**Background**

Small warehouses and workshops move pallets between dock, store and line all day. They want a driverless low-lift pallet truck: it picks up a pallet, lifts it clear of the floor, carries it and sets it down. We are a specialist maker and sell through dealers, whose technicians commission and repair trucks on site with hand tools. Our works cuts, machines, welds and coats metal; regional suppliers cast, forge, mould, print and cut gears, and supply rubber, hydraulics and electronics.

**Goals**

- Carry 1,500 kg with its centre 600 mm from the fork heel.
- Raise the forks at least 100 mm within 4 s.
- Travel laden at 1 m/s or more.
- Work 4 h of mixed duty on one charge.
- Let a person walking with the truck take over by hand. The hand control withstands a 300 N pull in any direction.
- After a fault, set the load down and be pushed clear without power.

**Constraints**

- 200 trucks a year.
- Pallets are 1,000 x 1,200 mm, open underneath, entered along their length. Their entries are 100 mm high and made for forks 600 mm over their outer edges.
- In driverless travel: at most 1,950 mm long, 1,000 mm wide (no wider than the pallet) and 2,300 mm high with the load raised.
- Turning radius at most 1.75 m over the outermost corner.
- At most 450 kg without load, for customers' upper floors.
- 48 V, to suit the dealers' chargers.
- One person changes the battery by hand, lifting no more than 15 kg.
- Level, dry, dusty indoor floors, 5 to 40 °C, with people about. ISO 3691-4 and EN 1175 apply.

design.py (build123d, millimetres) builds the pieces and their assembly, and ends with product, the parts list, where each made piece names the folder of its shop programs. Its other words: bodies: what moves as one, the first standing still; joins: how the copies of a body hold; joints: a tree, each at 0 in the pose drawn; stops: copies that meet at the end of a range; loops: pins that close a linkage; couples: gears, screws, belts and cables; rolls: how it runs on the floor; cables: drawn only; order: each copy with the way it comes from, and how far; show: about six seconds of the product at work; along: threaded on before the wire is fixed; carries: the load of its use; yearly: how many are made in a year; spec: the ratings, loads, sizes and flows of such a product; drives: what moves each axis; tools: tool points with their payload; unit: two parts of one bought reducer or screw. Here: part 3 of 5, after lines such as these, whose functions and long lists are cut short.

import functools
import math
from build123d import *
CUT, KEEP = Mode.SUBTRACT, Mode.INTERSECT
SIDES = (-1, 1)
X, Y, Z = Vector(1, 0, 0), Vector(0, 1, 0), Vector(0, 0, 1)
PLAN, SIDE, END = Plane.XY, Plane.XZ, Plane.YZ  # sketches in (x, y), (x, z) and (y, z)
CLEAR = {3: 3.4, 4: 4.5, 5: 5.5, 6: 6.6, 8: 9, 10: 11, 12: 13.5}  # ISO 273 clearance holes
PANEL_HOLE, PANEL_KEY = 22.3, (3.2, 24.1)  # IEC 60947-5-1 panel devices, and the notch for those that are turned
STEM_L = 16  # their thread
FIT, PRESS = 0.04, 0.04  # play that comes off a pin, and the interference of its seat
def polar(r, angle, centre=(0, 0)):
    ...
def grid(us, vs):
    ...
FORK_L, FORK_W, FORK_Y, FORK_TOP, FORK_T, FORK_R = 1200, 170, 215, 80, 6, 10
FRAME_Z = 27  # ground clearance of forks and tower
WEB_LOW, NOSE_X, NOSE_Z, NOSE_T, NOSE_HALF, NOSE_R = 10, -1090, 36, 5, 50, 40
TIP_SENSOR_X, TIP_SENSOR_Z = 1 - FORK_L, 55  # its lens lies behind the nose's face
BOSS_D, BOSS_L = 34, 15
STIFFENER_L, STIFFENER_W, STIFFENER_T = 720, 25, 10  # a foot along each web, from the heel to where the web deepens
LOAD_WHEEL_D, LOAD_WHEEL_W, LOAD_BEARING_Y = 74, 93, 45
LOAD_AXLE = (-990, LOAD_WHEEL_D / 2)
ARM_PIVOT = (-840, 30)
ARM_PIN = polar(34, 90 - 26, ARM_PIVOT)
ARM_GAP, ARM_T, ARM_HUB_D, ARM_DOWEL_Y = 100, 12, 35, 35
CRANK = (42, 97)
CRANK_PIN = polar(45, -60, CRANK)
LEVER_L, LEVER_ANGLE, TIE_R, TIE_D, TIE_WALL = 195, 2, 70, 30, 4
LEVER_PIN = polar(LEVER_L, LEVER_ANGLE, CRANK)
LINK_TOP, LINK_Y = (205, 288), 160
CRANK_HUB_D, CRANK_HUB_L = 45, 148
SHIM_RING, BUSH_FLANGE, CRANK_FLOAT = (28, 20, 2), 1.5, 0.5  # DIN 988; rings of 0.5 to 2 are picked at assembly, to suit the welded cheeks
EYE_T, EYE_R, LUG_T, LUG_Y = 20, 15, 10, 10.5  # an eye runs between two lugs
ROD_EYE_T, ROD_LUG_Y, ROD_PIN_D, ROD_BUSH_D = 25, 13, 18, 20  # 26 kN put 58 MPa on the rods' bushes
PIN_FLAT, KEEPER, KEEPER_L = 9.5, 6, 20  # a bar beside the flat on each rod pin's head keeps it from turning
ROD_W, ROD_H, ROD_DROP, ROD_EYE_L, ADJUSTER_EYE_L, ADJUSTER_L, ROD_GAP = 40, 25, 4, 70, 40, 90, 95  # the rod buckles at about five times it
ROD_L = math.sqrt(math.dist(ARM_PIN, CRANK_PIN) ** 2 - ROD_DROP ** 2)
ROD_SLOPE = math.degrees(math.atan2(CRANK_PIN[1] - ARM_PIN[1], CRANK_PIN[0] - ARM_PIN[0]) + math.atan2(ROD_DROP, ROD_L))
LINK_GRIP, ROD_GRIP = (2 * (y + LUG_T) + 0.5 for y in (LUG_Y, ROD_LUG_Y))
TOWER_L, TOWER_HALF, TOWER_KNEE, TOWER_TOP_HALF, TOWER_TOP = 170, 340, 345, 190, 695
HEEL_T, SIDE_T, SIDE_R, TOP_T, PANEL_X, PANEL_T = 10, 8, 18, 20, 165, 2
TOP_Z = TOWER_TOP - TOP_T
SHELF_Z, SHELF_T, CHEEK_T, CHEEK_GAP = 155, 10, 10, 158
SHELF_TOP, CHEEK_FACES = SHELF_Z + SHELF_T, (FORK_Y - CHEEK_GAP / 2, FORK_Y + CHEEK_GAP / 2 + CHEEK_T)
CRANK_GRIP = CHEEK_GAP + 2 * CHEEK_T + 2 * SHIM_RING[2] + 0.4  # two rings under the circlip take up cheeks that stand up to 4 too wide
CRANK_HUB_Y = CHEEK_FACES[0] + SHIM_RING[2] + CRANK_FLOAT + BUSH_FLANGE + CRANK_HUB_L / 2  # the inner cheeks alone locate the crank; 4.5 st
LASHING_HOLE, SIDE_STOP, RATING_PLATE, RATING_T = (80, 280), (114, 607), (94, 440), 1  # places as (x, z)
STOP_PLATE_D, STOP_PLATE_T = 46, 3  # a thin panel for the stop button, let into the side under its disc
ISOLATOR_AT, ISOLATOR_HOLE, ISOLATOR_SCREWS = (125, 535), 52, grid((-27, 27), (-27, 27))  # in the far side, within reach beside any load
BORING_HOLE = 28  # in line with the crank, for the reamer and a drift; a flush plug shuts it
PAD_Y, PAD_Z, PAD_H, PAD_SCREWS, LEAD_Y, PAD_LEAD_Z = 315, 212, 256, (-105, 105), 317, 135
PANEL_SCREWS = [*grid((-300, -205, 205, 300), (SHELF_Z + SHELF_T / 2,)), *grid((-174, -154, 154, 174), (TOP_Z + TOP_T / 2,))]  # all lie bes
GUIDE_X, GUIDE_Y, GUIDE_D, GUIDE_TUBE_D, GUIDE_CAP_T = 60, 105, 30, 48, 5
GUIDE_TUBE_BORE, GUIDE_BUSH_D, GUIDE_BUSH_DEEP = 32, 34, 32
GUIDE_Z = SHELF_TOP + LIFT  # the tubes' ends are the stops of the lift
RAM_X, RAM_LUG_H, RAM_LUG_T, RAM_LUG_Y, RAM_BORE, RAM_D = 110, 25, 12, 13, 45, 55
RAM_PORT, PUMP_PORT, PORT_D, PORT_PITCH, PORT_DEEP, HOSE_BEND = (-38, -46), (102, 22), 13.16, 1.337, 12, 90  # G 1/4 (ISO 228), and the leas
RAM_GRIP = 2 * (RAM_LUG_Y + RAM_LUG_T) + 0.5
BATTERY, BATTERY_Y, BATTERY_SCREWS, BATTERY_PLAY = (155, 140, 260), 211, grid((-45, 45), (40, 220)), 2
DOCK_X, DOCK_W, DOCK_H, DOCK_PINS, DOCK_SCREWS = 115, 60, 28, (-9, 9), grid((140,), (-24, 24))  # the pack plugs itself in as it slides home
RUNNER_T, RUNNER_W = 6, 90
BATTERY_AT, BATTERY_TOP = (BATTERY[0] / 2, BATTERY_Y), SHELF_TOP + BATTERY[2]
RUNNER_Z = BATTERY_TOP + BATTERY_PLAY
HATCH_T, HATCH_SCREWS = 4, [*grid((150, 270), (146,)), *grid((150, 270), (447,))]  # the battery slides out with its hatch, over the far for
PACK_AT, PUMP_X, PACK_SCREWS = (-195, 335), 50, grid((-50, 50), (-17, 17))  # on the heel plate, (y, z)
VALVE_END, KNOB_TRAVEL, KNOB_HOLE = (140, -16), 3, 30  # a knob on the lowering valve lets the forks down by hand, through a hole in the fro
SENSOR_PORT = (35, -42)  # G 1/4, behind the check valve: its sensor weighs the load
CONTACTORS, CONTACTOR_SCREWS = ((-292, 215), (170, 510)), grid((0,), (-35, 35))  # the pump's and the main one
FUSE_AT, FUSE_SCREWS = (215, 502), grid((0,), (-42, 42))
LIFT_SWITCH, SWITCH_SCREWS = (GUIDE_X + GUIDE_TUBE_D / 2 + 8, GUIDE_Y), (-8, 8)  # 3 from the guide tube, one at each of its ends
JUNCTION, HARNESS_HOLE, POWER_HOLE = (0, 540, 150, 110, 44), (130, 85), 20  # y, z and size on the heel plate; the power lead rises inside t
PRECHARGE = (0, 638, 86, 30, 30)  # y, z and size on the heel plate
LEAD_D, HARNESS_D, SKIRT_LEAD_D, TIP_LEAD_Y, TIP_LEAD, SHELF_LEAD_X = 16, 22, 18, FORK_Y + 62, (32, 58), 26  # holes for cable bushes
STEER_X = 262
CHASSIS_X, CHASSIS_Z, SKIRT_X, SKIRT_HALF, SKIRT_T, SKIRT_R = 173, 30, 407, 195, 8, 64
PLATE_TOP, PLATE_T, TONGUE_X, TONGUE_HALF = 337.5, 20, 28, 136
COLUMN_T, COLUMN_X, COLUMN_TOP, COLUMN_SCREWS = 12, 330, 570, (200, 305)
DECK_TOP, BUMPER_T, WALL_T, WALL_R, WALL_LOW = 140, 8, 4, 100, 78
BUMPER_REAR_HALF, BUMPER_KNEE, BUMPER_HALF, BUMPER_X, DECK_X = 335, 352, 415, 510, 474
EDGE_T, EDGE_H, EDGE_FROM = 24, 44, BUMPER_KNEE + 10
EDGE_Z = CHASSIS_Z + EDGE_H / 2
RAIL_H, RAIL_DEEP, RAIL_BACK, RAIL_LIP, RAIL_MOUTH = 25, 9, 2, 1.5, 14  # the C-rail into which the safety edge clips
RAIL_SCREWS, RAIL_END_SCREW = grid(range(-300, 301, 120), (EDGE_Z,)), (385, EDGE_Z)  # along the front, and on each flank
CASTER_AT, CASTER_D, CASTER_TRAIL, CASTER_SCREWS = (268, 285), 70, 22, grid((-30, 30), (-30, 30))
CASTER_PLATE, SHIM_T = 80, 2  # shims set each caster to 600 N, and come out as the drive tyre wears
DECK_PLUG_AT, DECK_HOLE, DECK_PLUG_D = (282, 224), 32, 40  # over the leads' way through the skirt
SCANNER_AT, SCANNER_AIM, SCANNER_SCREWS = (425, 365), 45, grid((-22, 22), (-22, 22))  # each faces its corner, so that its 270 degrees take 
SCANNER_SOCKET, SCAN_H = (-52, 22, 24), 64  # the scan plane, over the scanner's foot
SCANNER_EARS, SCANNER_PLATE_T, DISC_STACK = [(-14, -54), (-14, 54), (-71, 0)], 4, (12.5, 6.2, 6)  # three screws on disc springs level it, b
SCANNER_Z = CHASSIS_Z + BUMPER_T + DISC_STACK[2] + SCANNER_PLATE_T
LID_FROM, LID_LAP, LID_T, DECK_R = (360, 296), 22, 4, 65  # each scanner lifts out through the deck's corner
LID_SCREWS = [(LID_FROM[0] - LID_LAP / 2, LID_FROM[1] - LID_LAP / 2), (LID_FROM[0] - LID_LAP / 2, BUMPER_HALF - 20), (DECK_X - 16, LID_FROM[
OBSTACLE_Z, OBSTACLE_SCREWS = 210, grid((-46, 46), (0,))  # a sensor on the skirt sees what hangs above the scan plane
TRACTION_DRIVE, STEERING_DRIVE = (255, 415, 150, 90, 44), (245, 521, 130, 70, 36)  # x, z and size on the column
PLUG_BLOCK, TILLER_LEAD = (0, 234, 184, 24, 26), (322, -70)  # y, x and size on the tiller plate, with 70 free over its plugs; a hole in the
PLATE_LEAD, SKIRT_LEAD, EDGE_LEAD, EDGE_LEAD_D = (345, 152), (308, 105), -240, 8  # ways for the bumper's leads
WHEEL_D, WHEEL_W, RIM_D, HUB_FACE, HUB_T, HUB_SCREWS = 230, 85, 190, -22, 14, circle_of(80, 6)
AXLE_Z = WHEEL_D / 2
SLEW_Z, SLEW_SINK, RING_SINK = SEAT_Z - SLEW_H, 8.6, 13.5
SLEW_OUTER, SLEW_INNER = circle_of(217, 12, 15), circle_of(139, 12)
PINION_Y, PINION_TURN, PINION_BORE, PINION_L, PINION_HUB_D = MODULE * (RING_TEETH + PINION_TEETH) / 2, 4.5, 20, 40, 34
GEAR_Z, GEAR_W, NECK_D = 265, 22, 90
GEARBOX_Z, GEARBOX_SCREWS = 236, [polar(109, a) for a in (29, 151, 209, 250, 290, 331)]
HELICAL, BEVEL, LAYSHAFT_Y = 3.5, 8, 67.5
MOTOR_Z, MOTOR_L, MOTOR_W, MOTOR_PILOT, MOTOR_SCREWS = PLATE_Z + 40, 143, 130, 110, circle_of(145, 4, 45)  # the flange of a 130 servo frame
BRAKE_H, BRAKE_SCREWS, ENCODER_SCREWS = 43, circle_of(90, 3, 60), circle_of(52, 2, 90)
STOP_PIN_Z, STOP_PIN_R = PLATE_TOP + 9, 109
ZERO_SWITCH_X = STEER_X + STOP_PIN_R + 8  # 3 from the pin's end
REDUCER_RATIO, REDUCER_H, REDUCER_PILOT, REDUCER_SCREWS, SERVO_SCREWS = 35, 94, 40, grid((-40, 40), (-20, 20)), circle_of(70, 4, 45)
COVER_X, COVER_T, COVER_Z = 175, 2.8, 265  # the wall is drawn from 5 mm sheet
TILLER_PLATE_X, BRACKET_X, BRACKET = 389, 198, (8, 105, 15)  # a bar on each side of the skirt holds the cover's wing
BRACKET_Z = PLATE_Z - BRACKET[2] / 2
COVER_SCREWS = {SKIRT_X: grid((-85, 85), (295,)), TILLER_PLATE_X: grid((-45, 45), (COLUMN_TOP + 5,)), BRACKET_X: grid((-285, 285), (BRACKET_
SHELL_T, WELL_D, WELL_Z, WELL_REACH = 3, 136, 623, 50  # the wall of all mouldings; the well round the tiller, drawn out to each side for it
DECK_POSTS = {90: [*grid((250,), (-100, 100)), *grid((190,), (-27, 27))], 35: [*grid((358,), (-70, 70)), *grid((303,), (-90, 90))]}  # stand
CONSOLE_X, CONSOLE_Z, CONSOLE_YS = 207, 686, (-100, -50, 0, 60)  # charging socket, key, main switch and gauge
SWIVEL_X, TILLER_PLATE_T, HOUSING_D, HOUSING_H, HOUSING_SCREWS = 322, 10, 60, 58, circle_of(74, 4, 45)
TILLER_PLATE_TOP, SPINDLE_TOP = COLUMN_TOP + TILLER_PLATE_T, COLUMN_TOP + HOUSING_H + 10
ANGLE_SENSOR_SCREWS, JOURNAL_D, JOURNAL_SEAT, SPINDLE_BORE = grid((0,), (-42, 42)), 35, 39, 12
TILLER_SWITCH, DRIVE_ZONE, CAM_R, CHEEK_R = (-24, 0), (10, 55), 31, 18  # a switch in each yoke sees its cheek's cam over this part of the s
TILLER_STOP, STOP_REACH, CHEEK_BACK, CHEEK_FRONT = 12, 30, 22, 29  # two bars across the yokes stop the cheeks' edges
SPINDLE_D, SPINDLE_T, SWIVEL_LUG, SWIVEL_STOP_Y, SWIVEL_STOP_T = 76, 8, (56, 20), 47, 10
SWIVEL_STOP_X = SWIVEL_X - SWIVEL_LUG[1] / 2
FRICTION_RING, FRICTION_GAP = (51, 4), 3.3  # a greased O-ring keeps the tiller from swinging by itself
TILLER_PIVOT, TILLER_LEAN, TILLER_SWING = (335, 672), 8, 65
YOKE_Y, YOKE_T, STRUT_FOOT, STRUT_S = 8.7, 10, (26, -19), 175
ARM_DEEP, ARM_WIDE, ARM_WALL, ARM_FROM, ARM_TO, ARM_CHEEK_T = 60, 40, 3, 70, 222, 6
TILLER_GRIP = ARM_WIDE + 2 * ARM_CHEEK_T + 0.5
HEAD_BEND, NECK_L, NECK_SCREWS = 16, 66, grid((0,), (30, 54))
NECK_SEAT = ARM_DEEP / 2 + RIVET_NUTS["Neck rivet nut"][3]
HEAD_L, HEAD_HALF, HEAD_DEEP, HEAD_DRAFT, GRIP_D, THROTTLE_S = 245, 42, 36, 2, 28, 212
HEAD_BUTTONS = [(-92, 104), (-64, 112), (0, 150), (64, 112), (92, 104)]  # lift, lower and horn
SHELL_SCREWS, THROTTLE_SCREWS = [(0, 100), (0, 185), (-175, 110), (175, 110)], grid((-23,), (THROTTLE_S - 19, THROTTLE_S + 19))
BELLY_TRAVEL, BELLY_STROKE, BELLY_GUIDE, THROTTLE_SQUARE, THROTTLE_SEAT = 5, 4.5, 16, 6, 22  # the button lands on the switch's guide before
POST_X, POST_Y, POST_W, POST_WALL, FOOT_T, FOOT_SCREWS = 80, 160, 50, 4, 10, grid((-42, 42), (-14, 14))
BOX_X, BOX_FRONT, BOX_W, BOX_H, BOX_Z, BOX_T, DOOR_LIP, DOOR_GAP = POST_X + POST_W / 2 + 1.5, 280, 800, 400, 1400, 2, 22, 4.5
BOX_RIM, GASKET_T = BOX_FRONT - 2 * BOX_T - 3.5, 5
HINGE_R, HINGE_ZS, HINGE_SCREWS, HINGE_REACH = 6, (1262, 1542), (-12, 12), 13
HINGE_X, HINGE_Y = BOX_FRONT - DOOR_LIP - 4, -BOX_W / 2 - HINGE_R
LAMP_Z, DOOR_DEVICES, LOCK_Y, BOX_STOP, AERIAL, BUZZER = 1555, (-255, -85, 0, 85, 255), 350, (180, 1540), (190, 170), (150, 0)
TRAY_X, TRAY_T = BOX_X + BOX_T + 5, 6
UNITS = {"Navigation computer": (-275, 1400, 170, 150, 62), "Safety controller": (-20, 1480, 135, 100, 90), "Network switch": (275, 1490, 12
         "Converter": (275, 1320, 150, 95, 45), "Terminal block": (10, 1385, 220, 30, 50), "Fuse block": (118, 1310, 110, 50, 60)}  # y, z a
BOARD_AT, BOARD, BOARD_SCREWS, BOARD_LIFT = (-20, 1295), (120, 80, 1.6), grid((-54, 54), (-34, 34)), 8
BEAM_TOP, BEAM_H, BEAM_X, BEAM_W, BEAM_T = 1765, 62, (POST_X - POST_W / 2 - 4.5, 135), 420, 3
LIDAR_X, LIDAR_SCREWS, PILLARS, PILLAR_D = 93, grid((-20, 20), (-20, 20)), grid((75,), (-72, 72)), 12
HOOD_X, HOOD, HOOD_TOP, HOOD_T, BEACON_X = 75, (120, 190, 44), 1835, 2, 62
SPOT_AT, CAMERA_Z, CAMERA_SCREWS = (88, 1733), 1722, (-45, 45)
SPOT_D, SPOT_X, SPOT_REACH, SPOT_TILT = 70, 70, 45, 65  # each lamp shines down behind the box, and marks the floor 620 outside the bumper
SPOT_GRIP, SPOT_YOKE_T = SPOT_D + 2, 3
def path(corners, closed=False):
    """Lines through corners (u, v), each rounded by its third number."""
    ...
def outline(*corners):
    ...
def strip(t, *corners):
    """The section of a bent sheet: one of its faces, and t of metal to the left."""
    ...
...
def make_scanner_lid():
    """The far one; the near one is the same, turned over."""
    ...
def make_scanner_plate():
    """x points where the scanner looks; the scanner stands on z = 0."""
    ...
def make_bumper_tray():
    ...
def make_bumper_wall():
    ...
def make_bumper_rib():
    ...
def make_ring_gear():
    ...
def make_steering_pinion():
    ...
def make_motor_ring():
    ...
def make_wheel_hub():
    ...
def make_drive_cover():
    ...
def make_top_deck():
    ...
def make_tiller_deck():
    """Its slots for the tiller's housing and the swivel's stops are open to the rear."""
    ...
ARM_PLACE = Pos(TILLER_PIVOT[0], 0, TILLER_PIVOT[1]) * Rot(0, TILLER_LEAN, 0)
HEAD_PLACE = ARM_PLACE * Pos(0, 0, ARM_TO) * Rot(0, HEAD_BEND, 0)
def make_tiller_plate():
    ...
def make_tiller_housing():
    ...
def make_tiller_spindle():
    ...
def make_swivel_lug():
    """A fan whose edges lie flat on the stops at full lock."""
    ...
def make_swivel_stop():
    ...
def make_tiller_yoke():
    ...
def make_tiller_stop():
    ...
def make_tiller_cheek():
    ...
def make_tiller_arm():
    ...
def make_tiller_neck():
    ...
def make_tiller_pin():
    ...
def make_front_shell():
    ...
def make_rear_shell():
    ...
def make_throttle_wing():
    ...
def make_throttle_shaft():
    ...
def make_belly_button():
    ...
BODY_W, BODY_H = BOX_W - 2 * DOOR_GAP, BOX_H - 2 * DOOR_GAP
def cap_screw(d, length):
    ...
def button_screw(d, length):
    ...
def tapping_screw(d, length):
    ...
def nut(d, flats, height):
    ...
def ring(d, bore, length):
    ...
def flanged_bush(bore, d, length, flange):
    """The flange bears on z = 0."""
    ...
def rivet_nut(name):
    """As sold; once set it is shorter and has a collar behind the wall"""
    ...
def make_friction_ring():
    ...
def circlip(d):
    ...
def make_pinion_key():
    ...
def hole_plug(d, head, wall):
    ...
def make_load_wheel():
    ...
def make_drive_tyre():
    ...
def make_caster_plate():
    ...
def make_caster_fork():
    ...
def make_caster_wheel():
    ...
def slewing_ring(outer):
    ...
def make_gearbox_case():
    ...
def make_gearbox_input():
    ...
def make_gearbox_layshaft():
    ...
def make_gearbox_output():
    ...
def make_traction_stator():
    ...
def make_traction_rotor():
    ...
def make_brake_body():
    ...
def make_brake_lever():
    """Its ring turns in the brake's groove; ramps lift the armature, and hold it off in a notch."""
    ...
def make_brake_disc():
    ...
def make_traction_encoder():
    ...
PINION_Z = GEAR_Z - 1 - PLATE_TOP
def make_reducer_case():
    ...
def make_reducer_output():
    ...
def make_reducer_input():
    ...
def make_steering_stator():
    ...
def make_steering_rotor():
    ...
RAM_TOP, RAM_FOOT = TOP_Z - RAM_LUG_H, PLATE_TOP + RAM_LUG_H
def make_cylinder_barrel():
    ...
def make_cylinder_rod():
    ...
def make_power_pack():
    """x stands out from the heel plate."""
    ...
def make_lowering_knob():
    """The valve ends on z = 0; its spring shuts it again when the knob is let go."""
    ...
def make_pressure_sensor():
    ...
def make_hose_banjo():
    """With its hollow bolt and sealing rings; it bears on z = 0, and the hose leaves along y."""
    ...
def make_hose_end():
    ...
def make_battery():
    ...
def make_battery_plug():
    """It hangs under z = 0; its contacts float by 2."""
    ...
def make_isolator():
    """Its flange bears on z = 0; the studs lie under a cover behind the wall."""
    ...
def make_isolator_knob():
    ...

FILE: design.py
def boxed(width, height, depth):
    """A housing with four ears and a row of plugs, on z = 0."""
    a, b = width / 2, height / 2
    with BuildPart() as unit:
        block(-a, a, -b - 11, b + 11, 0, 2, 3)
        block(-a, a, -b, b, 0, depth - 6, 3)
        block(8 - a, a - 8, 4 - b, min(18 - b, b - 4), depth - 6, depth)
        for k in range(int((height - 30) // 10)):  # ribs
            block(8 - a, a - 8, 26 - b + 10 * k, 29 - b + 10 * k, depth - 6, depth - 2)
        holes(CLEAR[4], PLAN, unit_screws((0, 0, width, height)), 0, 2)
    return unit.part


def switchgear(width, length, depth, screws):
    with BuildPart() as unit:
        block(-width / 2, width / 2, screws[0][1] - 7, screws[1][1] + 7, 0, 3, 5)
        block(-width / 2, width / 2, -length / 2, length / 2, 0, depth, 6)
        block(-13, 13, -length / 2, length / 2, depth, depth + 14, 6)  # the studs' cover
        holes(CLEAR[5], PLAN, screws, 0, 3)
    return unit.part


def make_proximity_switch():
    with BuildPart() as switch:
        block(-5, 5, -13, 13, 0, 12, 1)
        holes(CLEAR[3], PLAN, grid((0,), SWITCH_SCREWS), 0, 12)
        holes(6, PLAN, grid((0,), SWITCH_SCREWS), 8, 12)
    return switch.part


def make_scanner_body():
    """It looks along x."""
    x, y, z = SCANNER_SOCKET
    with BuildPart() as body:
        prism(outline(*mirrored((-40, -40, 8), (40, -40, 40))), PLAN, 0, SCAN_H - 18)
        rounds(12, END, [(y, z)], x, -40)  # M12 socket
        holes(6, PLAN, SCANNER_SCREWS, 0, 12)
    return body.part


def make_scanner_window():
    with BuildPart() as window:
        turned((0, SCAN_H - 18), (56, SCAN_H - 18), (66, SCAN_H + 18), (68, SCAN_H + 18), (68, SCAN_H + 24, 2), (0, SCAN_H + 24))
    return window.part


def along_bumper(*corners):
    """Sweeps a section round the bumper's wall; corners are those of its lower half, as (outward, upward)."""
    way = Pos(0, 0, EDGE_Z) * path(EDGE_LINE)
    sweep(Plane(way @ 0, x_dir=-Y, z_dir=-X) * outline(*mirrored(*corners)), way)


def make_edge_rail():
    a, lip = RAIL_H / 2, RAIL_DEEP - RAIL_LIP
    with BuildPart() as rail:
        along_bumper((0, -a), (RAIL_DEEP, -a), (RAIL_DEEP, -RAIL_MOUTH / 2), (lip, -RAIL_MOUTH / 2), (lip, RAIL_LIP - a), (RAIL_BACK, RAIL_LIP - a))
        holes(CLEAR[4], END, RAIL_SCREWS, BUMPER_X, BUMPER_X + RAIL_BACK)
        holes(CLEAR[4], SIDE, [RAIL_END_SCREW], -BUMPER_HALF - RAIL_BACK, BUMPER_HALF + RAIL_BACK)
        holes(EDGE_LEAD_D, END, [(EDGE_LEAD, EDGE_Z)], BUMPER_X, BUMPER_X + RAIL_BACK)
    return rail.part


def make_safety_edge():
    """Its barbed foot clips into the rail, and its lips cover it."""
    a, mouth, lip = RAIL_H / 2 + 0.1, RAIL_MOUTH / 2, RAIL_DEEP - RAIL_LIP
    with BuildPart() as edge:
        along_bumper((5, 1.5 - mouth), (lip - 0.5, -mouth - 0.7), (lip, -mouth - 0.7), (lip, 0.1 - mouth), (RAIL_DEEP, 0.1 - mouth), (RAIL_DEEP, -a), (0, -a), (0, -EDGE_H / 2), (EDGE_T, -EDGE_H / 2, 12))
    return edge.part


def make_obstacle_sensor():
    with BuildPart() as sensor:
        block(-52, 52, -15, 15, 0, 3, 5)
        block(-40, 40, -30, 30, 0, 33, 8)
        block(-30, 30, -12, 12, 32, 33, 6, CUT)  # window
        holes(CLEAR[4], PLAN, OBSTACLE_SCREWS, 0, 3)
    return sensor.part


def make_pallet_switch():
    with BuildPart() as pad:
        prism(rectangle(-17, 17, -PAD_H / 2, PAD_H / 2, 8), END, -14, 0)
        holes(CLEAR[5], END, grid((0,), PAD_SCREWS), -14, 0)
        holes(11, END, grid((0,), PAD_SCREWS), -14, -5)
    return pad.part


def key_lug():
    block(10.5, PANEL_KEY[1] - PANEL_HOLE / 2 - 0.2, -1.5, 1.5, -1.8, 0)


def panel_device(*head, stem=22, deep=42, lug=False):
    """Its head bears on z = 0; a thread and the terminals lie behind the panel."""
    with BuildPart() as device:
        turned((0, -deep), (stem - 2, -deep), (stem - 2, -STEM_L), (stem, -STEM_L), (stem, 0), *head, (0, head[-1][1]))
        if lug:
            key_lug()
    return device.part


def stop_head(d):
    with BuildPart() as head:
        turned((0, 11), (22, 11), (22, 20), (d, 22), (d, 34, 5), (0, 36))
    return head.part


def make_key_switch():
    with BuildPart() as switch:
        add(panel_device((29, 0), (29, 8), (22, 12), lug=True))
        prism(rectangle(-11, 11, 11, 36, 6), SIDE, -1.2, 1.2)
    return switch.part


def make_lamp_yoke():
    """It bears on z = 0; the lamp's lead passes through its keyed stem."""
    middle, a, top = SPOT_X - SPOT_AT[0], SPOT_GRIP / 2 + SPOT_YOKE_T, SPOT_REACH + 15
    with BuildPart() as yoke:
        prism(strip(SPOT_YOKE_T, (middle - a, top), (middle - a, 0, 2 * SPOT_YOKE_T), (middle + a, 0, 2 * SPOT_YOKE_T), (middle + a, top)), SIDE, -15, 15)
        prism(rectangle(-15, 15, -top, top, 15), END, middle - a, middle + a, KEEP)
        rounds(22, PLAN, O, -STEM_L, 0)
        key_lug()
        holes(10, PLAN, O, -STEM_L, SPOT_YOKE_T)
        holes(CLEAR[6], END, [(0, SPOT_REACH)], middle - a, middle + a)
    return yoke.part


def make_warning_lamp():
    """It shines along z; two screws clamp its toothed bosses to the yoke."""
    a = SPOT_GRIP / 2
    with BuildPart() as lamp:
        turned((0, -28), (34, -28), (SPOT_D, -9), (SPOT_D, 26), (62, 26), (60, 24), (0, 24))
        rounds(16, END, O, -a, a)
        for s in SIDES:
            holes(6, END, O, *sorted((s * a, s * (a - 12))))
    return lamp.part


def make_lidar():
    with BuildPart() as lidar:
        turned((0, 0), (72, 0), (72, 5), (66, 5), (60, 32), (64, 32), (64, 50, 5), (0, 50))
        holes(4, PLAN, LIDAR_SCREWS, 0, 8)
    return lidar.part


def make_camera():
    with BuildPart() as camera:
        prism(outline((0, 16), (30, 12, 4), (20, -34, 4), (0, -34)), SIDE, -62, 62)
        for y in (-40, 0, 40):  # lenses
            with Locations(at((25, y, -11), Vector(46, 0, -10))):
                Cylinder(9, 4, mode=CUT)
        holes(4, END, grid(CAMERA_SCREWS, (0,)), 0, 9)
    return camera.part


def hinge_leaf(way, seat):
    """The pin lies along z; the leaf bears on y = seat."""
    with BuildPart() as leaf:
        block(*sorted((way * (HINGE_R + 0.2), way * 22)), 0, seat, -20, 20)
        for z0, z1 in ((-20, -8.1), (8.1, 20)) if way < 0 else ((-8, 8),):
            rounds(2 * HINGE_R, PLAN, O, z0, z1)
            block(*sorted((0, way * (HINGE_R + 1))), 0, HINGE_R, z0, z1)
        rounds(5 if way < 0 else 5.1, PLAN, O, -9, 9, Mode.ADD if way < 0 else CUT)
        holes(CLEAR[4], SIDE, grid((way * HINGE_REACH,), HINGE_SCREWS), 0, seat)
    return leaf.part


LOCK_REACH = BOX_FRONT - BOX_RIM + 0.1


def make_lock_body():
    with BuildPart() as body:
        block(-58, 58, -14, 14, 0, 4, 12)  # escutcheon
        chamfer(body.edges().group_by(Axis.Z)[-1], 1)
        rounds(22, PLAN, O, -STEM_L, 0)
        holes(14.1, PLAN, O, -STEM_L, 4)
        key_lug()
    return body.part


def make_lock_barrel():
    with BuildPart() as barrel:
        turned((0, 6), (18, 6), (18, 4.1), (14, 4.1), (14, -STEM_L - 0.1), (18, -STEM_L - 0.1), (18, -18), (0, -18))
        block(-4, 4, -4, 4, -20.8, -18)  # shorter than the tongue is thick, so that the washer clamps it
        block(-1, 1, -6, 6, 3, 6, mode=CUT)
        holes(4, PLAN, O, -21, -12)
    return barrel.part


def make_lock_tongue():
    with BuildPart() as tongue:
        prism(outline((-9, -21), (22, -21), (25, -LOCK_REACH - 3), (38, -LOCK_REACH - 3), (38, -LOCK_REACH), (22, -LOCK_REACH), (19, -18), (-9, -18)), SIDE, -9, 9)
        prism(outline((1, -LOCK_REACH), (9, -LOCK_REACH - 2.2), (9, -LOCK_REACH)), END, 26, 38, CUT)  # the ramp draws the door shut
        block(-4.05, 4.05, -4.05, 4.05, -21, -18, mode=CUT)
    return tongue.part


def make_angle_sensor():
    with BuildPart() as sensor:
        sleeve(50, 18.2, -15, -5, 1)
        block(-6, 6, -48, 48, -8, -5, 5)
        rounds(11, PLAN, ANGLE_SENSOR_SCREWS, -5, 0)
        holes(18.2, PLAN, O, -15, 0)
        holes(CLEAR[4], PLAN, ANGLE_SENSOR_SCREWS, -8, 0)
    return sensor.part


def make_throttle_sensor():
    with BuildPart() as sensor:
        prism(rectangle(-12, 28, THROTTLE_S - 14, THROTTLE_S + 14, 3), SIDE, -32, -14)
        block(THROTTLE_SEAT - 3, THROTTLE_SEAT, -29, -17, THROTTLE_S - 24, THROTTLE_S + 24)
        holes(14.1, SIDE, [(0, THROTTLE_S)], -32, -14)
        holes(18, SIDE, [(0, THROTTLE_S)], -25.1, -20.9)
        holes(CLEAR[3], END, THROTTLE_SCREWS, THROTTLE_SEAT - 3, THROTTLE_SEAT)
    return sensor.part


def make_throttle_rotor():
    with BuildPart() as rotor:
        turned((0, -32), (14, -32), (14, -25), (17.5, -25), (17.5, -21), (14, -21), (14, -14), (0, -14))
        block(-3.1, 3.1, -3.1, 3.1, -32, -14, mode=CUT)
    return rotor.part


def make_belly_switch():
    with BuildPart() as switch:
        add(panel_device((19, 0), (19, 2), (15, 2), (15, BELLY_GUIDE), stem=16, deep=22))
        turned((0, -16.1), (12.1, -16.1), (12.1, -7.9), (10.15, -7.9), (10.15, BELLY_GUIDE), (0, BELLY_GUIDE), mode=CUT)
    return switch.part


def make_belly_plunger():
    with BuildPart() as plunger:
        turned((0, -11.1), (12, -11.1), (12, -7.9), (10.05, -7.9), (10.05, BELLY_TRAVEL + 25), (0, BELLY_TRAVEL + 25))
    return plunger.part

STRUT_HEAD = polar(STRUT_S, 90 - TILLER_LEAN)
STRUT_L = math.dist(STRUT_FOOT, STRUT_HEAD)


def make_strut_tube():
    with BuildPart() as tube:
        turned((0, STRUT_L - 12), (15, STRUT_L - 12), (15, STRUT_L - 100), (6.1, STRUT_L - 100), (6.1, STRUT_L - 88), (12, STRUT_L - 88), (12, STRUT_L - 20), (0, STRUT_L - 20))
        prism(lever((0, STRUT_L), 7.5, (0, STRUT_L - 12), 5), SIDE, -5, 5)
        holes(6.1, SIDE, [(0, STRUT_L)], -5, 5)
    return tube.part


def make_strut_rod():
    with BuildPart() as rod:
        turned((0, 5), (6, 5), (6, STRUT_L - 85), (11.9, STRUT_L - 85), (11.9, STRUT_L - 78), (0, STRUT_L - 78))
        rounds(14, SIDE, O, 0.3 - YOKE_Y, YOKE_Y - 0.3)
        holes(6.1, SIDE, O, -YOKE_Y, YOKE_Y)
    return rod.part


def standoff(length):
    with BuildPart() as part:
        hexagon(8, 0, length)
        rounds(5, PLAN, O, -8, 0)
        holes(5, PLAN, O, length - 10, length)
    return part.part


# Places

def spots(plane, places, level, way):
    """Places on a plane at level along z, y or x, each with its z along way."""
    normal = Vector(*map(abs, plane.z_dir))
    return [at(plane.from_local_coords(p) + normal * level, normal * way) for p in places]


def pivot(place, y):
    return Pos(place[0], y, place[1])


def along_y(place, y, way=1):
    return at((place[0], y, place[1]), Y * way)


def slope(a, b):
    return Rot(0, -math.degrees(math.atan2(b[1] - a[1], b[0] - a[0])), 0)


FORKS, LINKS = [s * FORK_Y for s in SIDES], [s * LINK_Y for s in SIDES]
RODS = [pivot(CRANK_PIN, y) * Rot(0, -ROD_SLOPE, 0) for y in FORKS]
STEER, SERVO = Pos(STEER_X, 0, 0), Pos(STEER_X, PINION_Y, PLATE_TOP)
WHEEL, MOTOR, BRAKE = along_y((STEER_X, AXLE_Z), 0), STEER * Pos(0, 0, MOTOR_Z), STEER * Pos(0, 0, MOTOR_Z + MOTOR_L)
PINION = SERVO * Rot(0, 0, PINION_TURN) * Pos(0, 0, PINION_Z)
CASTERS = spots(PLAN, each_side(CASTER_AT), 0, 1)
SCANNERS = [Pos(SCANNER_AT[0], s * SCANNER_AT[1], SCANNER_Z) * Rot(0, 0, s * SCANNER_AIM) for s in SIDES]
EARS = [scanner * Pos(*ear) for scanner in SCANNERS for ear in SCANNER_EARS]
PACK, SWIVEL = Pos(HEEL_T, *PACK_AT), Pos(SWIVEL_X, 0, COLUMN_TOP)
KNOB, PRESSURE_SENSOR, ISOLATOR = PACK * at((*VALVE_END, 0), X), PACK * along_y((SENSOR_PORT[0], 0), SENSOR_PORT[1], -1), on_tower(ISOLATOR_AT, 1)
STRUT = pivot(around(TILLER_PIVOT, [STRUT_FOOT])[0], 0) * slope(STRUT_FOOT, STRUT_HEAD) * Rot(0, 90, 0)
WINGS = [HEAD_PLACE * along_y((0, THROTTLE_S), s * (HEAD_HALF + 0.5), s) for s in SIDES]
BUTTONS = [HEAD_PLACE * p for p in spots(END, HEAD_BUTTONS, -HEAD_DEEP, -1)]
DRIVE_Y = -GUIDE_Y - COLUMN_T / 2
HINGES = [Pos(HINGE_X, HINGE_Y, z) for z in HINGE_ZS]
LOCK = at((BOX_FRONT, LOCK_Y, BOX_Z), X, -Z)  # a quarter turn puts the tongue behind the frame; it stands open as assembled, and is locked in use
DOOR = spots(END, grid(DOOR_DEVICES, (LAMP_Z,)), BOX_FRONT, 1)
CONSOLE = spots(PLAN, grid((CONSOLE_X,), CONSOLE_YS), CONSOLE_Z, 1)
TOWER_STOPS = [on_tower(SIDE_STOP, s) * Pos(0, 0, 1) for s in SIDES]
BOX_STOPS = [along_y(BOX_STOP, s * BODY_W / 2, s) for s in SIDES]
SPOTS = [along_y(SPOT_AT, s * BEAM_W / 2, s) for s in SIDES]
SPOT_LAMPS = [Pos(SPOT_X, s * (BEAM_W / 2 + SPOT_REACH), SPOT_AT[1]) * Rot(-s * (90 + SPOT_TILT), 0, 0) for s in SIDES]
BEACON, BUZZER_AT = Pos(BEACON_X, 0, HOOD_TOP), at((*BUZZER, BOX_Z - BODY_H / 2), -Z)
NUTS = [*((p, STOP_PLATE_T + 1) for p in TOWER_STOPS), *((p, BOX_T) for p in (*BOX_STOPS, BUZZER_AT)), *((p, BEAM_T) for p in SPOTS), (BEACON, HOOD_T)]
SWITCHES = [Pos(*LIFT_SWITCH, SHELF_TOP), Pos(ZERO_SWITCH_X, 0, PLATE_TOP), at((*LIFT_SWITCH, TOP_Z), -Z)]  # forks up, steering zero, forks down
TILLER_SWITCHES = [along_y(around(TILLER_PIVOT, [TILLER_SWITCH])[0], s * (YOKE_Y + YOKE_T), -s) for s in SIDES]
TILLER_STOPS = [ARM_PLACE * Rot(0, swing, 0) * Pos(u, 0, STOP_REACH + TILLER_STOP / 2) for swing, u in ((0, -CHEEK_BACK - TILLER_STOP / 2), (TILLER_SWING, CHEEK_FRONT + TILLER_STOP / 2))]
COVER_SEATS = [p for seat, places in COVER_SCREWS.items() for p in spots(END, places, seat + COVER_T, 1)]
BANJO, HOSE_END = PACK * at((*PUMP_PORT, 0), X), along_y((RAM_X, RAM_TOP + RAM_PORT[1]), RAM_PORT[0], -1)
ON_PLATE = {name: at((TRAY_X + TRAY_T, *unit[:2]), X) for name, unit in UNITS.items()}
BOARD_PLACE = at((TRAY_X + TRAY_T + BOARD_LIFT, *BOARD_AT), X)
LINK_PINS = [along_y(p, s * (LINK_Y + LINK_GRIP / 2 - 0.25), s) for s in SIDES for p in (LEVER_PIN, LINK_TOP)]
ROD_PINS = [at((p[0], s * (FORK_Y + ROD_LUG_Y + LUG_T), p[1]), Y * s, SIDE.from_local_coords(less(hub, p))) for p, hub in ((ARM_PIN, ARM_PIVOT), (CRANK_PIN, CRANK)) for s in SIDES]
CRANK_PINS = [along_y(CRANK, s * (FORK_Y - CHEEK_GAP / 2 - CHEEK_T), -s) for s in SIDES]
RAM_PINS = [along_y((RAM_X, z), -RAM_LUG_Y - RAM_LUG_T, -1) for z in (RAM_FOOT, RAM_TOP)]
TILLER_PIN = along_y(TILLER_PIVOT, ARM_WIDE / 2 + ARM_CHEEK_T)
NECK_SEATS = [HEAD_PLACE * p for s in SIDES for p in spots(END, NECK_SCREWS, s * (NECK_SEAT + SHELL_T), s)]
LEAD_BUSHES = [*spots(END, grid((-TIP_LEAD_Y, TIP_LEAD_Y), TIP_LEAD[1:]), HEEL_T, 1), *(along_y(TIP_LEAD, s * (FORK_Y + CHEEK_GAP / 2 + CHEEK_T), s) for s in SIDES),
               *spots(PLAN, each_side((SHELF_LEAD_X, LEAD_Y)), SHELF_TOP, 1), Pos(*TILLER_LEAD, TILLER_PLATE_TOP)]
OUTLETS = [along_y(SPOT_AT, y + s * POST_W / 2, s) for y in (-POST_Y, POST_Y) for s in SIDES]


def times(places, piece):
    return [place * piece for place in places]


def behind(places, depth):
    return [place * Pos(0, 0, -depth) for place in places]


def on(place, places):
    return [place * p for p in places]


if __name__ == "__main__":
    stop_body = panel_device((29.5, 0), (29.5, 10), (27, 11), lug=True)
    lamp, push_button = panel_device((29, 0), (29, 5), (26, 5), (26, 15, 4)), panel_device((29, 0), (29, 9), (24, 10), (22, 12))
    panel_nut, button_nut = nut(22, 27, 6), nut(16, 19, 4)
    assembly = Compound(children=[
        Pos() * make_skirt(),  # Skirt-1
        Pos() * make_drive_plate(),  # Drive plate-1
        *times(spots(PLAN, each_side((GUIDE_X, GUIDE_Y)), GUIDE_Z, 1), make_guide_tube()),  # Guide tube
        *times([Pos(0, s * GUIDE_Y, 0) for s in SIDES], make_column()),  # Column
        *times([pivot(LINK_TOP, y + EYE_T / 2) * Rot(180, 0, 0) for y in LINKS], make_link_lug()),  # Link lug
        *times([*(pivot((RAM_X, RAM_FOOT), y) for y in (-RAM_LUG_Y - RAM_LUG_T, RAM_LUG_Y)), *(pivot((RAM_X, RAM_TOP), y) * Rot(180, 0, 0) for y in (-RAM_LUG_Y, RAM_LUG_Y + RAM_LUG_T))], make_cylinder_lug()),  # Cylinder lug
        Pos() * make_bumper_deck(),  # Bumper deck-1
        Pos() * make_bumper_tray(),  # Bumper tray-1
        Pos() * make_bumper_wall(),  # Bumper wall-1
        *times([Pos(CHASSIS_X, y, 0) for y in (WALL_T - BUMPER_REAR_HALF, SKIRT_HALF)], make_bumper_rib()),  # Bumper rib
        *times([Pos(GUIDE_X, s * GUIDE_Y, z) for z in (GUIDE_Z + GUIDE_BUSH_DEEP - 30, TOP_Z - GUIDE_BUSH_DEEP) for s in SIDES], ring(GUIDE_BUSH_D + PRESS, GUIDE_D + 0.06, 30)),  # Guide bush
        *times([along_y(p, y - EYE_T / 2) for p in (LINK_TOP, LEVER_PIN) for y in LINKS], ring(18, 16, EYE_T)),  # Eye bush
        *times([along_y(p, y - ROD_EYE_T / 2) for p in (ARM_PIN, CRANK_PIN) for y in FORKS], ring(ROD_BUSH_D, ROD_PIN_D, ROD_EYE_T)),  # Rod bush
        *times([Pos(BRACKET_X - BRACKET[0] / 2, s * SKIRT_HALF, BRACKET_Z) * Rot(0, 0, 90 - s * 90) for s in SIDES], make_cover_bracket()),  # Cover bracket
        Pos() * make_edge_rail(),  # Edge rail-1
        Pos() * make_safety_edge(),  # Safety edge-1
        *times([*spots(END, RAIL_SCREWS, BUMPER_X + RAIL_BACK, 1), *(along_y(RAIL_END_SCREW, s * (BUMPER_HALF + RAIL_BACK), s) for s in SIDES)], button_screw(4, 8)),  # Edge screw
        *times(SCANNERS, make_scanner_body()),  # Safety scanner
        *times(SCANNERS, make_scanner_window()),  # Scanner window
        *times(SCANNERS, make_scanner_plate()),  # Scanner plate
        *times([p for scanner in SCANNERS for p in on(scanner, spots(PLAN, SCANNER_SCREWS, -SCANNER_PLATE_T, -1))], button_screw(6, 12)),  # Scanner screw
        *times(behind(EARS, SCANNER_Z - TRAY_TOP), ring(*DISC_STACK)),  # Disc spring stack
        *times(EARS, button_screw(6, 16)),  # Levelling screw
        *times([Pos(0, 0, DECK_TOP + LID_T / 2) * Rot(turn, 0, 0) for turn in (180, 0)], make_scanner_lid()),  # Scanner lid
        *times(spots(PLAN, mirrored(*LID_SCREWS), DECK_TOP + LID_T, 1), button_screw(6, 12)),  # Lid screw
        *times(spots(PLAN, each_side(DECK_PLUG_AT), DECK_TOP, 1), hole_plug(DECK_HOLE, DECK_PLUG_D, BUMPER_T)),  # Deck plug
        at((SKIRT_X, 0, OBSTACLE_Z), X) * make_obstacle_sensor(),  # Obstacle sensor-1
        *times(spots(END, around((0, OBSTACLE_Z), OBSTACLE_SCREWS), SKIRT_X + 3, 1), button_screw(4, 10)),  # Obstacle sensor screw
        *times(behind(CASTERS, SHIM_T - DECK_Z), make_caster_shim()),  # Caster shim
        *times(CASTERS, make_caster_plate()),  # Caster plate
        *times(CASTERS, make_caster_fork()),  # Caster fork
        *times([c * along_y((-CASTER_TRAIL, CASTER_D / 2), 0) for c in CASTERS], make_caster_wheel()),  # Caster wheel
        *times(spots(PLAN, each_side(CASTER_AT, CASTER_SCREWS), DECK_TOP, 1), button_screw(8, 20)),  # Caster screw
        STEER * slewing_ring(True),  # Slewing outer ring-1
        STEER * slewing_ring(False),  # Slewing inner ring-1
        *times(on(STEER, spots(PLAN, SLEW_OUTER, SLEW_Z + SLEW_SINK, -1)), cap_screw(8, 35)),  # Slewing screw
        STEER * make_ring_gear(),  # Ring gear-1
        *times(on(STEER, spots(PLAN, SLEW_INNER, GEAR_Z + RING_SINK, -1)), cap_screw(8, 25)),  # Ring gear screw
        STEER * make_gearbox_case(),  # Gearbox case-1
        STEER * make_gearbox_input(),  # Gearbox input-1
        STEER * Pos(0, LAYSHAFT_Y, 0) * make_gearbox_layshaft(),  # Gearbox layshaft-1
        WHEEL * make_gearbox_output(),  # Gearbox output-1
        *times(on(STEER, spots(PLAN, GEARBOX_SCREWS, GEARBOX_Z, -1)), cap_screw(10, 45)),  # Gearbox screw
        WHEEL * make_wheel_hub(),  # Wheel hub-1
        WHEEL * make_drive_tyre(),  # Drive tyre-1
        *times(on(WHEEL, spots(PLAN, HUB_SCREWS, HUB_FACE - HUB_T, -1)), cap_screw(10, 25)),  # Hub screw
        STEER * make_motor_ring(),  # Motor ring-1
        *times(on(STEER, spots(PLAN, SLEW_INNER[1::2], MOTOR_Z - 12, 1)), cap_screw(8, 40)),  # Motor ring screw
        at((STEER_X + STOP_PIN_R - 60, 0, STOP_PIN_Z), X) * ring(12, 7.5, 60),  # Steering stop pin-1
        MOTOR * make_traction_stator(),  # Traction stator-1
        MOTOR * make_traction_rotor(),  # Traction rotor-1
        *times(on(MOTOR, spots(PLAN, MOTOR_SCREWS, 14, 1)), cap_screw(8, 30)),  # Motor screw
        BRAKE * make_brake_body(),  # Brake-1
        BRAKE * make_brake_disc(),  # Brake disc-1
        BRAKE * make_brake_lever(),  # Brake lever-1
        *times(on(BRAKE, spots(PLAN, BRAKE_SCREWS, BRAKE_H - 6, 1)), cap_screw(5, 45)),  # Brake screw
        BRAKE * Pos(0, 0, BRAKE_H) * make_traction_encoder(),  # Traction encoder-1
        *times(on(BRAKE, spots(PLAN, ENCODER_SCREWS, BRAKE_H + 3, 1)), cap_screw(3, 10)),  # Encoder screw
        SERVO * make_reducer_case(),  # Reducer case-1
        SERVO * Rot(0, 0, PINION_TURN) * make_reducer_output(),  # Reducer output-1
        SERVO * make_reducer_input(),  # Reducer input-1
        *times(on(SERVO, spots(PLAN, REDUCER_SCREWS, 10, 1)), cap_screw(6, 25)),  # Reducer screw
        PINION * make_steering_pinion(),  # Steering pinion-1
        PINION * make_pinion_key(),  # Pinion key-1
        PINION * Pos(0, 0, -2) * ring(28, CLEAR[5], 2),  # Pinion washer-1
        PINION * at((0, 0, -2), -Z) * cap_screw(5, 12),  # Pinion screw, thread lock-1
        SERVO * Pos(0, 0, REDUCER_H) * make_steering_stator(),  # Steering stator-1
        SERVO * Pos(0, 0, REDUCER_H) * make_steering_rotor(),  # Steering rotor-1
        *times(on(SERVO, spots(PLAN, SERVO_SCREWS, REDUCER_H + 8, 1)), cap_screw(5, 16)),  # Steering motor screw
        along_y(TRACTION_DRIVE, DRIVE_Y, -1) * boxed(*TRACTION_DRIVE[2:]),  # Traction drive-1
        along_y(STEERING_DRIVE, DRIVE_Y, -1) * boxed(*STEERING_DRIVE[2:]),  # Steering drive-1
        *times(spots(SIDE, [*unit_screws(TRACTION_DRIVE), *unit_screws(STEERING_DRIVE)], DRIVE_Y - 2, -1), button_screw(4, 8)),  # Drive screw
        *times(SWITCHES, make_proximity_switch()),  # Proximity switch
        *times([p for switch in SWITCHES for p in on(switch, spots(PLAN, grid((0,), SWITCH_SCREWS), 8, 1))], cap_screw(3, 14)),  # Switch screw
        Pos(RAM_X, 0, RAM_TOP) * make_cylinder_barrel(),  # Cylinder barrel-1
        Pos(RAM_X, 0, RAM_TOP) * make_cylinder_rod(),  # Cylinder rod-1
        *times(RAM_PINS, make_cylinder_pin()),  # Cylinder pin
        *times([*behind(RAM_PINS, RAM_GRIP + 1.25), *behind(CRANK_PINS, CRANK_GRIP + 1.25)], circlip(20)),  # Large circlip
        Pos() * make_drive_cover(),  # Drive cover-1
        *times(COVER_SEATS, ring(18, 6.4, 1.6)),  # Cover washer
        *times(behind(COVER_SEATS, -1.6), button_screw(6, 12)),  # Cover screw
        Pos() * make_top_deck(),  # Top deck-1
        Pos() * make_tiller_deck(),  # Tiller deck-1
        *times(spots(PLAN, DECK_POSTS[90], TILLER_PLATE_TOP, 1), standoff(90)),  # Long standoff
        *times(spots(PLAN, DECK_POSTS[35], TILLER_PLATE_TOP, 1), standoff(35)),  # Short standoff
        *times([p for length, places in DECK_POSTS.items() for p in spots(PLAN, places, TILLER_PLATE_TOP + length + SHELL_T, 1)], button_screw(5, 10)),  # Deck screw
        CONSOLE[0] * panel_device((34, 0), (34, 6), (30, 6), (30, 14, 3)),  # Charging socket-1
        CONSOLE[1] * make_key_switch(),  # Key switch-1
        CONSOLE[3] * panel_device((46, 0), (46, 7), (42, 9), (38, 9), (38, 8)),  # Battery gauge-1
        *times(behind(CONSOLE, SHELL_T + 6), panel_nut),  # Deck nut
        *times([CONSOLE[2], *TOWER_STOPS], stop_body),  # Emergency stop button
        *times([CONSOLE[2], *TOWER_STOPS], stop_head(40)),  # Emergency stop head
        *times(BOX_STOPS, stop_body),  # Box stop button
        *times(BOX_STOPS, stop_head(30)),  # Box stop head
        *times(behind(TOWER_STOPS, 1), stop_panel(66, 1)),  # Stop disc
        *times(behind(TOWER_STOPS, 1 + STOP_PLATE_T), make_stop_plate()),  # Stop plate
        Pos() * make_tiller_plate(),  # Tiller plate-1
        *times(spots(PLAN, grid(COLUMN_SCREWS, (-GUIDE_Y, GUIDE_Y)), TILLER_PLATE_TOP, 1), cap_screw(6, 20)),  # Tiller plate screw
        at((PLUG_BLOCK[1], 0, TILLER_PLATE_TOP), Z, Y) * boxed(*PLUG_BLOCK[2:]),  # Plug block-1
        *times(spots(PLAN, [p[::-1] for p in unit_screws(PLUG_BLOCK)], TILLER_PLATE_TOP + 2, 1), button_screw(4, 8)),  # Plug block screw
        SWIVEL * make_tiller_housing(),  # Tiller housing-1
        *times(on(SWIVEL, spots(PLAN, HOUSING_SCREWS, TILLER_PLATE_T + 8, 1)), cap_screw(6, 16)),  # Housing screw
        *times(on(SWIVEL, [at((0, 0, 2), -Z), Pos(0, 0, HOUSING_H)]), flanged_bush(JOURNAL_D, JOURNAL_SEAT, 16, 47)),  # Spindle bush
        SWIVEL * make_tiller_spindle(),  # Tiller spindle-1
        SWIVEL * Pos(0, 0, -1.75) * circlip(JOURNAL_D),  # Spindle circlip-1
        Pos(SWIVEL_X, 0, SPINDLE_TOP - SPINDLE_T) * make_swivel_lug(),  # Swivel lug-1
        *times(spots(PLAN, each_side((SWIVEL_STOP_X, SWIVEL_STOP_Y + SWIVEL_STOP_T / 2)), TILLER_PLATE_TOP, 1), make_swivel_stop()),  # Swivel stop
        Pos(SWIVEL_X, 0, SPINDLE_TOP - SPINDLE_T - FRICTION_GAP / 2) * make_friction_ring(),  # Friction ring-1
        SWIVEL * make_angle_sensor(),  # Tiller angle sensor-1
        *times(on(SWIVEL, spots(PLAN, ANGLE_SENSOR_SCREWS, -8, -1)), cap_screw(4, 16)),  # Sensor screw
        *times([pivot(TILLER_PIVOT, y) for y in (-YOKE_Y - YOKE_T, YOKE_Y)], make_tiller_yoke()),  # Tiller yoke
        *times(TILLER_STOPS, make_tiller_stop()),  # Tiller stop
        *times(TILLER_SWITCHES, ring(8, 0, 15)),  # Tiller switch
        *times(behind(TILLER_SWITCHES, -YOKE_T), nut(8, 13, 4)),  # Tiller switch nut
        *times([along_y(TILLER_PIVOT, s * (YOKE_Y + YOKE_T), s) for s in SIDES], flanged_bush(16, 18, 12, 24)),  # Tiller bush
        *times(on(ARM_PLACE, [Pos(0, y, 0) for y in (-ARM_WIDE / 2 - ARM_CHEEK_T, ARM_WIDE / 2)]), make_tiller_cheek()),  # Tiller cheek
        ARM_PLACE * make_tiller_arm(),  # Tiller arm-1
        TILLER_PIN * make_tiller_pin(),  # Tiller pin-1
        STRUT * make_strut_rod(),  # Gas spring rod-1
        STRUT * make_strut_tube(),  # Gas spring tube-1
        STRUT * along_y((0, 0), -18) * ring(6, 0, 36),  # Gas spring dowel-1
        ARM_PLACE * along_y((0, STRUT_S), -ARM_WIDE / 2) * ring(6, 3.6, ARM_WIDE),  # Gas spring pin-1
        HEAD_PLACE * make_tiller_neck(),  # Tiller neck-1
        *times(behind(NECK_SEATS, NECK_SEAT + SHELL_T - ARM_DEEP / 2), rivet_nut("Neck rivet nut")),  # Neck rivet nut
        HEAD_PLACE * make_front_shell(),  # Front shell-1
        HEAD_PLACE * make_rear_shell(),  # Rear shell-1
        *times(NECK_SEATS, ring(12, 6.4, 1.6)),  # Neck washer
        *times(behind(NECK_SEATS, -1.6), button_screw(6, 20)),  # Neck screw
        *times(on(HEAD_PLACE, spots(END, SHELL_SCREWS, SHELL_T, 1)), tapping_screw(4.2, 13)),  # Shell screw
        *times(BUTTONS, panel_device((20, 0), (20, 2), (16, 2), (16, 5, 2), stem=16, deep=24)),  # Tiller button
        *times([*behind(BUTTONS, SHELL_T + 4), HEAD_PLACE * Pos(0, 0, HEAD_L - SHELL_T - 5)], button_nut),  # Button nut
        HEAD_PLACE * make_throttle_sensor(),  # Throttle sensor-1
        HEAD_PLACE * along_y((0, THROTTLE_S), 0) * make_throttle_rotor(),  # Throttle rotor-1
        *times(on(HEAD_PLACE, spots(END, THROTTLE_SCREWS, THROTTLE_SEAT - 3, -1)), tapping_screw(2.9, 13)),  # Throttle sensor screw
        HEAD_PLACE * along_y((0, THROTTLE_S), 0) * make_throttle_shaft(),  # Throttle shaft-1
        *times(WINGS, make_throttle_wing()),  # Throttle wing
        *times(behind(WINGS, -20), cap_screw(3, 10)),  # Wing screw
        HEAD_PLACE * Pos(0, 0, HEAD_L) * make_belly_switch(),  # Belly switch-1
        HEAD_PLACE * Pos(0, 0, HEAD_L) * make_belly_plunger(),  # Belly plunger-1
        HEAD_PLACE * Pos(0, 0, HEAD_L + BELLY_TRAVEL + 1) * make_belly_button(),  # Belly button-1
        Pos() * make_heel_plate(),  # Heel plate-1
        *times([Pos(0, y, 0) for y in FORKS], make_fork()),  # Fork
        *times([Pos(0, y, 0) for y in FORKS], make_fork_nose()),  # Fork nose
        *times([Pos(0, y + s * (FORK_W / 2 - FORK_T - STIFFENER_W / 2), FRAME_Z + STIFFENER_T / 2) for y in FORKS for s in SIDES], make_fork_stiffener()),  # Fork stiffener
        *times([along_y(ARM_PIVOT, y + s * (FORK_W / 2 - FORK_T), -s) for y in FORKS for s in SIDES], make_pivot_boss()),  # Pivot boss
        *times([along_y(ARM_PIVOT, y + s * (FORK_W / 2 - FORK_T - BOSS_L), -s) for y in FORKS for s in SIDES], flanged_bush(20, 23, 16.5, 30)),  # Arm bush
        Pos() * make_near_tower_side(),  # Near tower side-1
        Pos() * make_far_tower_side(),  # Far tower side-1
        *times([along_y(CRANK, s * TOWER_HALF, s) for s in SIDES], hole_plug(BORING_HOLE, BORING_HOLE + 3, SIDE_T)),  # Hole plug
        on_tower(RATING_PLATE, -1) * make_rating_plate(),  # Rating plate-1
        Pos() * make_tower_top(),  # Tower top-1
        Pos() * make_shelf(),  # Shelf-1
        *times([Pos(0, s * (FORK_Y - CHEEK_GAP / 2 - CHEEK_T / 2) - CHEEK_T / 2, 0) for s in SIDES], make_inner_cheek()),  # Inner cheek
        *times([Pos(0, s * (FORK_Y + CHEEK_GAP / 2 + CHEEK_T / 2) - CHEEK_T / 2, 0) for s in SIDES], make_outer_cheek()),  # Outer cheek
        *times([Pos(HEEL_T, s * (FORK_Y + CHEEK_GAP / 2), FRAME_Z + STIFFENER_T / 2) * Rot(turn, 0, 0) for s, turn in zip(SIDES, (0, 180))], make_heel_gusset()),  # Heel gusset
        *times([Pos(PANEL_X + PANEL_T / 2, 0, 0) * Rot(0, 0, turn) for turn in (180, 0)], make_front_panel()),  # Front panel
        *times(spots(END, PANEL_SCREWS, PANEL_X + PANEL_T, 1), button_screw(5, 10)),  # Panel screw
        *times(spots(PLAN, each_side((GUIDE_X, GUIDE_Y)), SHELF_Z, 1), make_guide_rod()),  # Guide rod
        *times([*spots(PLAN, each_side((GUIDE_X, GUIDE_Y)), SHELF_Z, -1), *spots(PLAN, each_side((GUIDE_X, GUIDE_Y)), TOWER_TOP, 1)], make_guide_cap()),  # Guide cap
        *times([*spots(PLAN, each_side((GUIDE_X, GUIDE_Y)), SHELF_Z - GUIDE_CAP_T, -1), *spots(PLAN, each_side((GUIDE_X, GUIDE_Y)), TOWER_TOP + GUIDE_CAP_T, 1)], button_screw(10, 20)),  # Guide screw, thread lock
        *times([pivot(CRANK, s * CRANK_HUB_Y) * Rot(90, 0, 0) for s in SIDES], make_crank_hub()),  # Crank hub
        *times([pivot(CRANK, y + dy) for y in FORKS for dy in (-ROD_LUG_Y - LUG_T, ROD_LUG_Y)], make_crank_arm()),  # Crank arm
        *times([pivot(CRANK, y) for y in LINKS], make_crank_lever()),  # Crank lever
        pivot(polar(TIE_R, LEVER_ANGLE, CRANK), 0) * make_crank_tie(),  # Crank tie-1

        *times([along_y(CRANK, y + s * CRANK_HUB_L / 2, s) for y in (-CRANK_HUB_Y, CRANK_HUB_Y) for s in SIDES], flanged_bush(20, 23, 21.5, 30)),  # Crank bush
        *times(CRANK_PINS, make_crank_pin()),  # Crank pin
        *times([along_y(CRANK, s * y, s) for y in (*CHEEK_FACES, CHEEK_FACES[1] + SHIM_RING[2]) for s in SIDES], ring(*SHIM_RING)),  # Shim ring
        *times([pivot(LEVER_PIN, y + dy) * slope(LEVER_PIN, LINK_TOP) for y in LINKS for dy in (-LUG_Y - LUG_T, LUG_Y)], make_link_plate()),  # Link plate
        *times(LINK_PINS, make_link_pin()),  # Link pin
        *times(ROD_PINS, make_rod_pin()),  # Rod pin
        *times([p * Pos(PIN_FLAT + 0.3 + KEEPER / 2, 0, KEEPER / 2) for p in ROD_PINS], make_pin_keeper()),  # Pin keeper
        *times(behind(ROD_PINS, ROD_GRIP + 1.25), circlip(ROD_PIN_D)),  # Rod circlip
        *times([*behind(LINK_PINS, LINK_GRIP + 1.05), *behind([TILLER_PIN], TILLER_GRIP + 1.05)], circlip(16)),  # Circlip
        *times(RODS, make_push_rod()),  # Push rod
        *times([r * Pos(-ROD_L, 0, ROD_DROP) for r in RODS], make_rod_eye()),  # Rod eye
        *times(RODS, make_adjuster_eye()),  # Adjuster eye
        *times([r * at((-ADJUSTER_EYE_L, 0, 0), -X) for r in RODS], make_adjuster_stud()),  # Adjuster stud
        *times([r * at((-ROD_GAP, 0, 0), X) for r in RODS], nut(16, 24, 8)),  # Adjuster nut
        *times([pivot(ARM_PIVOT, y + dy) for y in FORKS for dy in (-ARM_GAP / 2 - ARM_T, ARM_GAP / 2)], make_arm_cheek()),  # Arm cheek
        *times([along_y(ARM_PIVOT, y) for y in FORKS], make_arm_hub()),  # Arm hub
        *times([pivot(ARM_PIVOT, y + dy) for y in FORKS for dy in (-ROD_LUG_Y - LUG_T, ROD_LUG_Y)], make_arm_lug()),  # Arm lug
        *times([along_y(ARM_PIVOT, y) for y in FORKS], make_arm_pin()),  # Arm pin
        *times([pivot(ARM_PIVOT, y + ARM_DOWEL_Y) * Pos(0, 0, -16) for y in FORKS], ring(5, 3, 32)),  # Arm spring pin
        *times([along_y(LOAD_AXLE, y) for y in FORKS], make_load_axle()),  # Load axle
        *times([pivot(LOAD_AXLE, y + s * (ARM_GAP + ARM_T) / 2) * Pos(0, 0, -20) for y in FORKS for s in SIDES], ring(5, 3, 40)),  # Axle spring pin
        *times([along_y(LOAD_AXLE, y) for y in FORKS], make_load_wheel()),  # Load wheel
        *times([along_y(LOAD_AXLE, y + s * LOAD_BEARING_Y, -s) for y in FORKS for s in SIDES], ring(47, 29.2, 14)),  # Wheel bearing outer ring
        *times([along_y(LOAD_AXLE, y + s * LOAD_BEARING_Y, -s) for y in FORKS for s in SIDES], ring(28.6, 20, 14)),  # Wheel bearing inner ring
        *times([along_y(LOAD_AXLE, y + s * LOAD_BEARING_Y, s) for y in FORKS for s in SIDES], make_wheel_spacer()),  # Wheel spacer
        *times([along_y(LOAD_AXLE, y + 14 - LOAD_BEARING_Y) for y in FORKS], make_bearing_spacer()),  # Bearing spacer
        *times(spots(END, grid(FORKS, (TIP_SENSOR_Z,)), TIP_SENSOR_X, 1), ring(12, 0, 45)),  # Fork tip sensor
        *times(spots(END, grid(FORKS, (TIP_SENSOR_Z,)), NOSE_T - FORK_L, 1), nut(12, 18, 6)),  # Tip sensor nut
        *times([Pos(0, s * PAD_Y, PAD_Z) for s in SIDES], make_pallet_switch()),  # Pallet switch
        *times(spots(END, grid((-PAD_Y, PAD_Y), [PAD_Z + z for z in PAD_SCREWS]), -5, -1), button_screw(5, 12)),  # Pallet switch screw
        Pos(*BATTERY_AT, SHELF_TOP) * make_battery(),  # Battery-1
        Pos() * make_battery_hatch(),  # Battery hatch-1
        Pos(0, BATTERY_Y, 0) * make_battery_runner(),  # Battery runner-1
        Pos(0, BATTERY_Y, RUNNER_Z) * make_battery_plug(),  # Battery plug-1
        *times(spots(PLAN, around((0, BATTERY_Y), DOCK_SCREWS), RUNNER_Z + RUNNER_T, 1), button_screw(5, 12)),  # Plug screw
        *times(spots(END, [*around((BATTERY_Y, SHELF_TOP), BATTERY_SCREWS), *HATCH_SCREWS], -HATCH_T, -1), button_screw(6, 12)),  # Hatch screw
        PACK * make_power_pack(),  # Power pack-1
        KNOB * make_lowering_knob(),  # Lowering knob-1
        PRESSURE_SENSOR * make_pressure_sensor(),  # Pressure sensor-1
        BANJO * make_hose_banjo(),  # Hose banjo-1
        HOSE_END * make_hose_end(),  # Hose end-1
        *times(spots(END, around(PACK_AT, PACK_SCREWS), HEEL_T + 6, 1), cap_screw(6, 14)),  # Pump screw
        *times(spots(END, CONTACTORS, HEEL_T, 1), switchgear(44, 54, 62, CONTACTOR_SCREWS)),  # Contactor
        at((HEEL_T, *FUSE_AT), X) * switchgear(30, 68, 24, FUSE_SCREWS),  # Fuse holder-1
        *times(spots(END, [*(p for c in CONTACTORS for p in around(c, CONTACTOR_SCREWS)), *around(FUSE_AT, FUSE_SCREWS)], HEEL_T + 3, 1), button_screw(5, 10)),  # Switchgear screw
        at((HEEL_T, *JUNCTION[:2]), X) * boxed(*JUNCTION[2:]),  # Junction box-1
        at((HEEL_T, *PRECHARGE[:2]), X) * boxed(*PRECHARGE[2:]),  # Precharge unit-1
        *times(spots(END, [*unit_screws(JUNCTION), *unit_screws(PRECHARGE)], HEEL_T + 2, 1), button_screw(4, 8)),  # Junction screw
        ISOLATOR * make_isolator(),  # Battery isolator-1
        ISOLATOR * make_isolator_knob(),  # Isolator knob-1
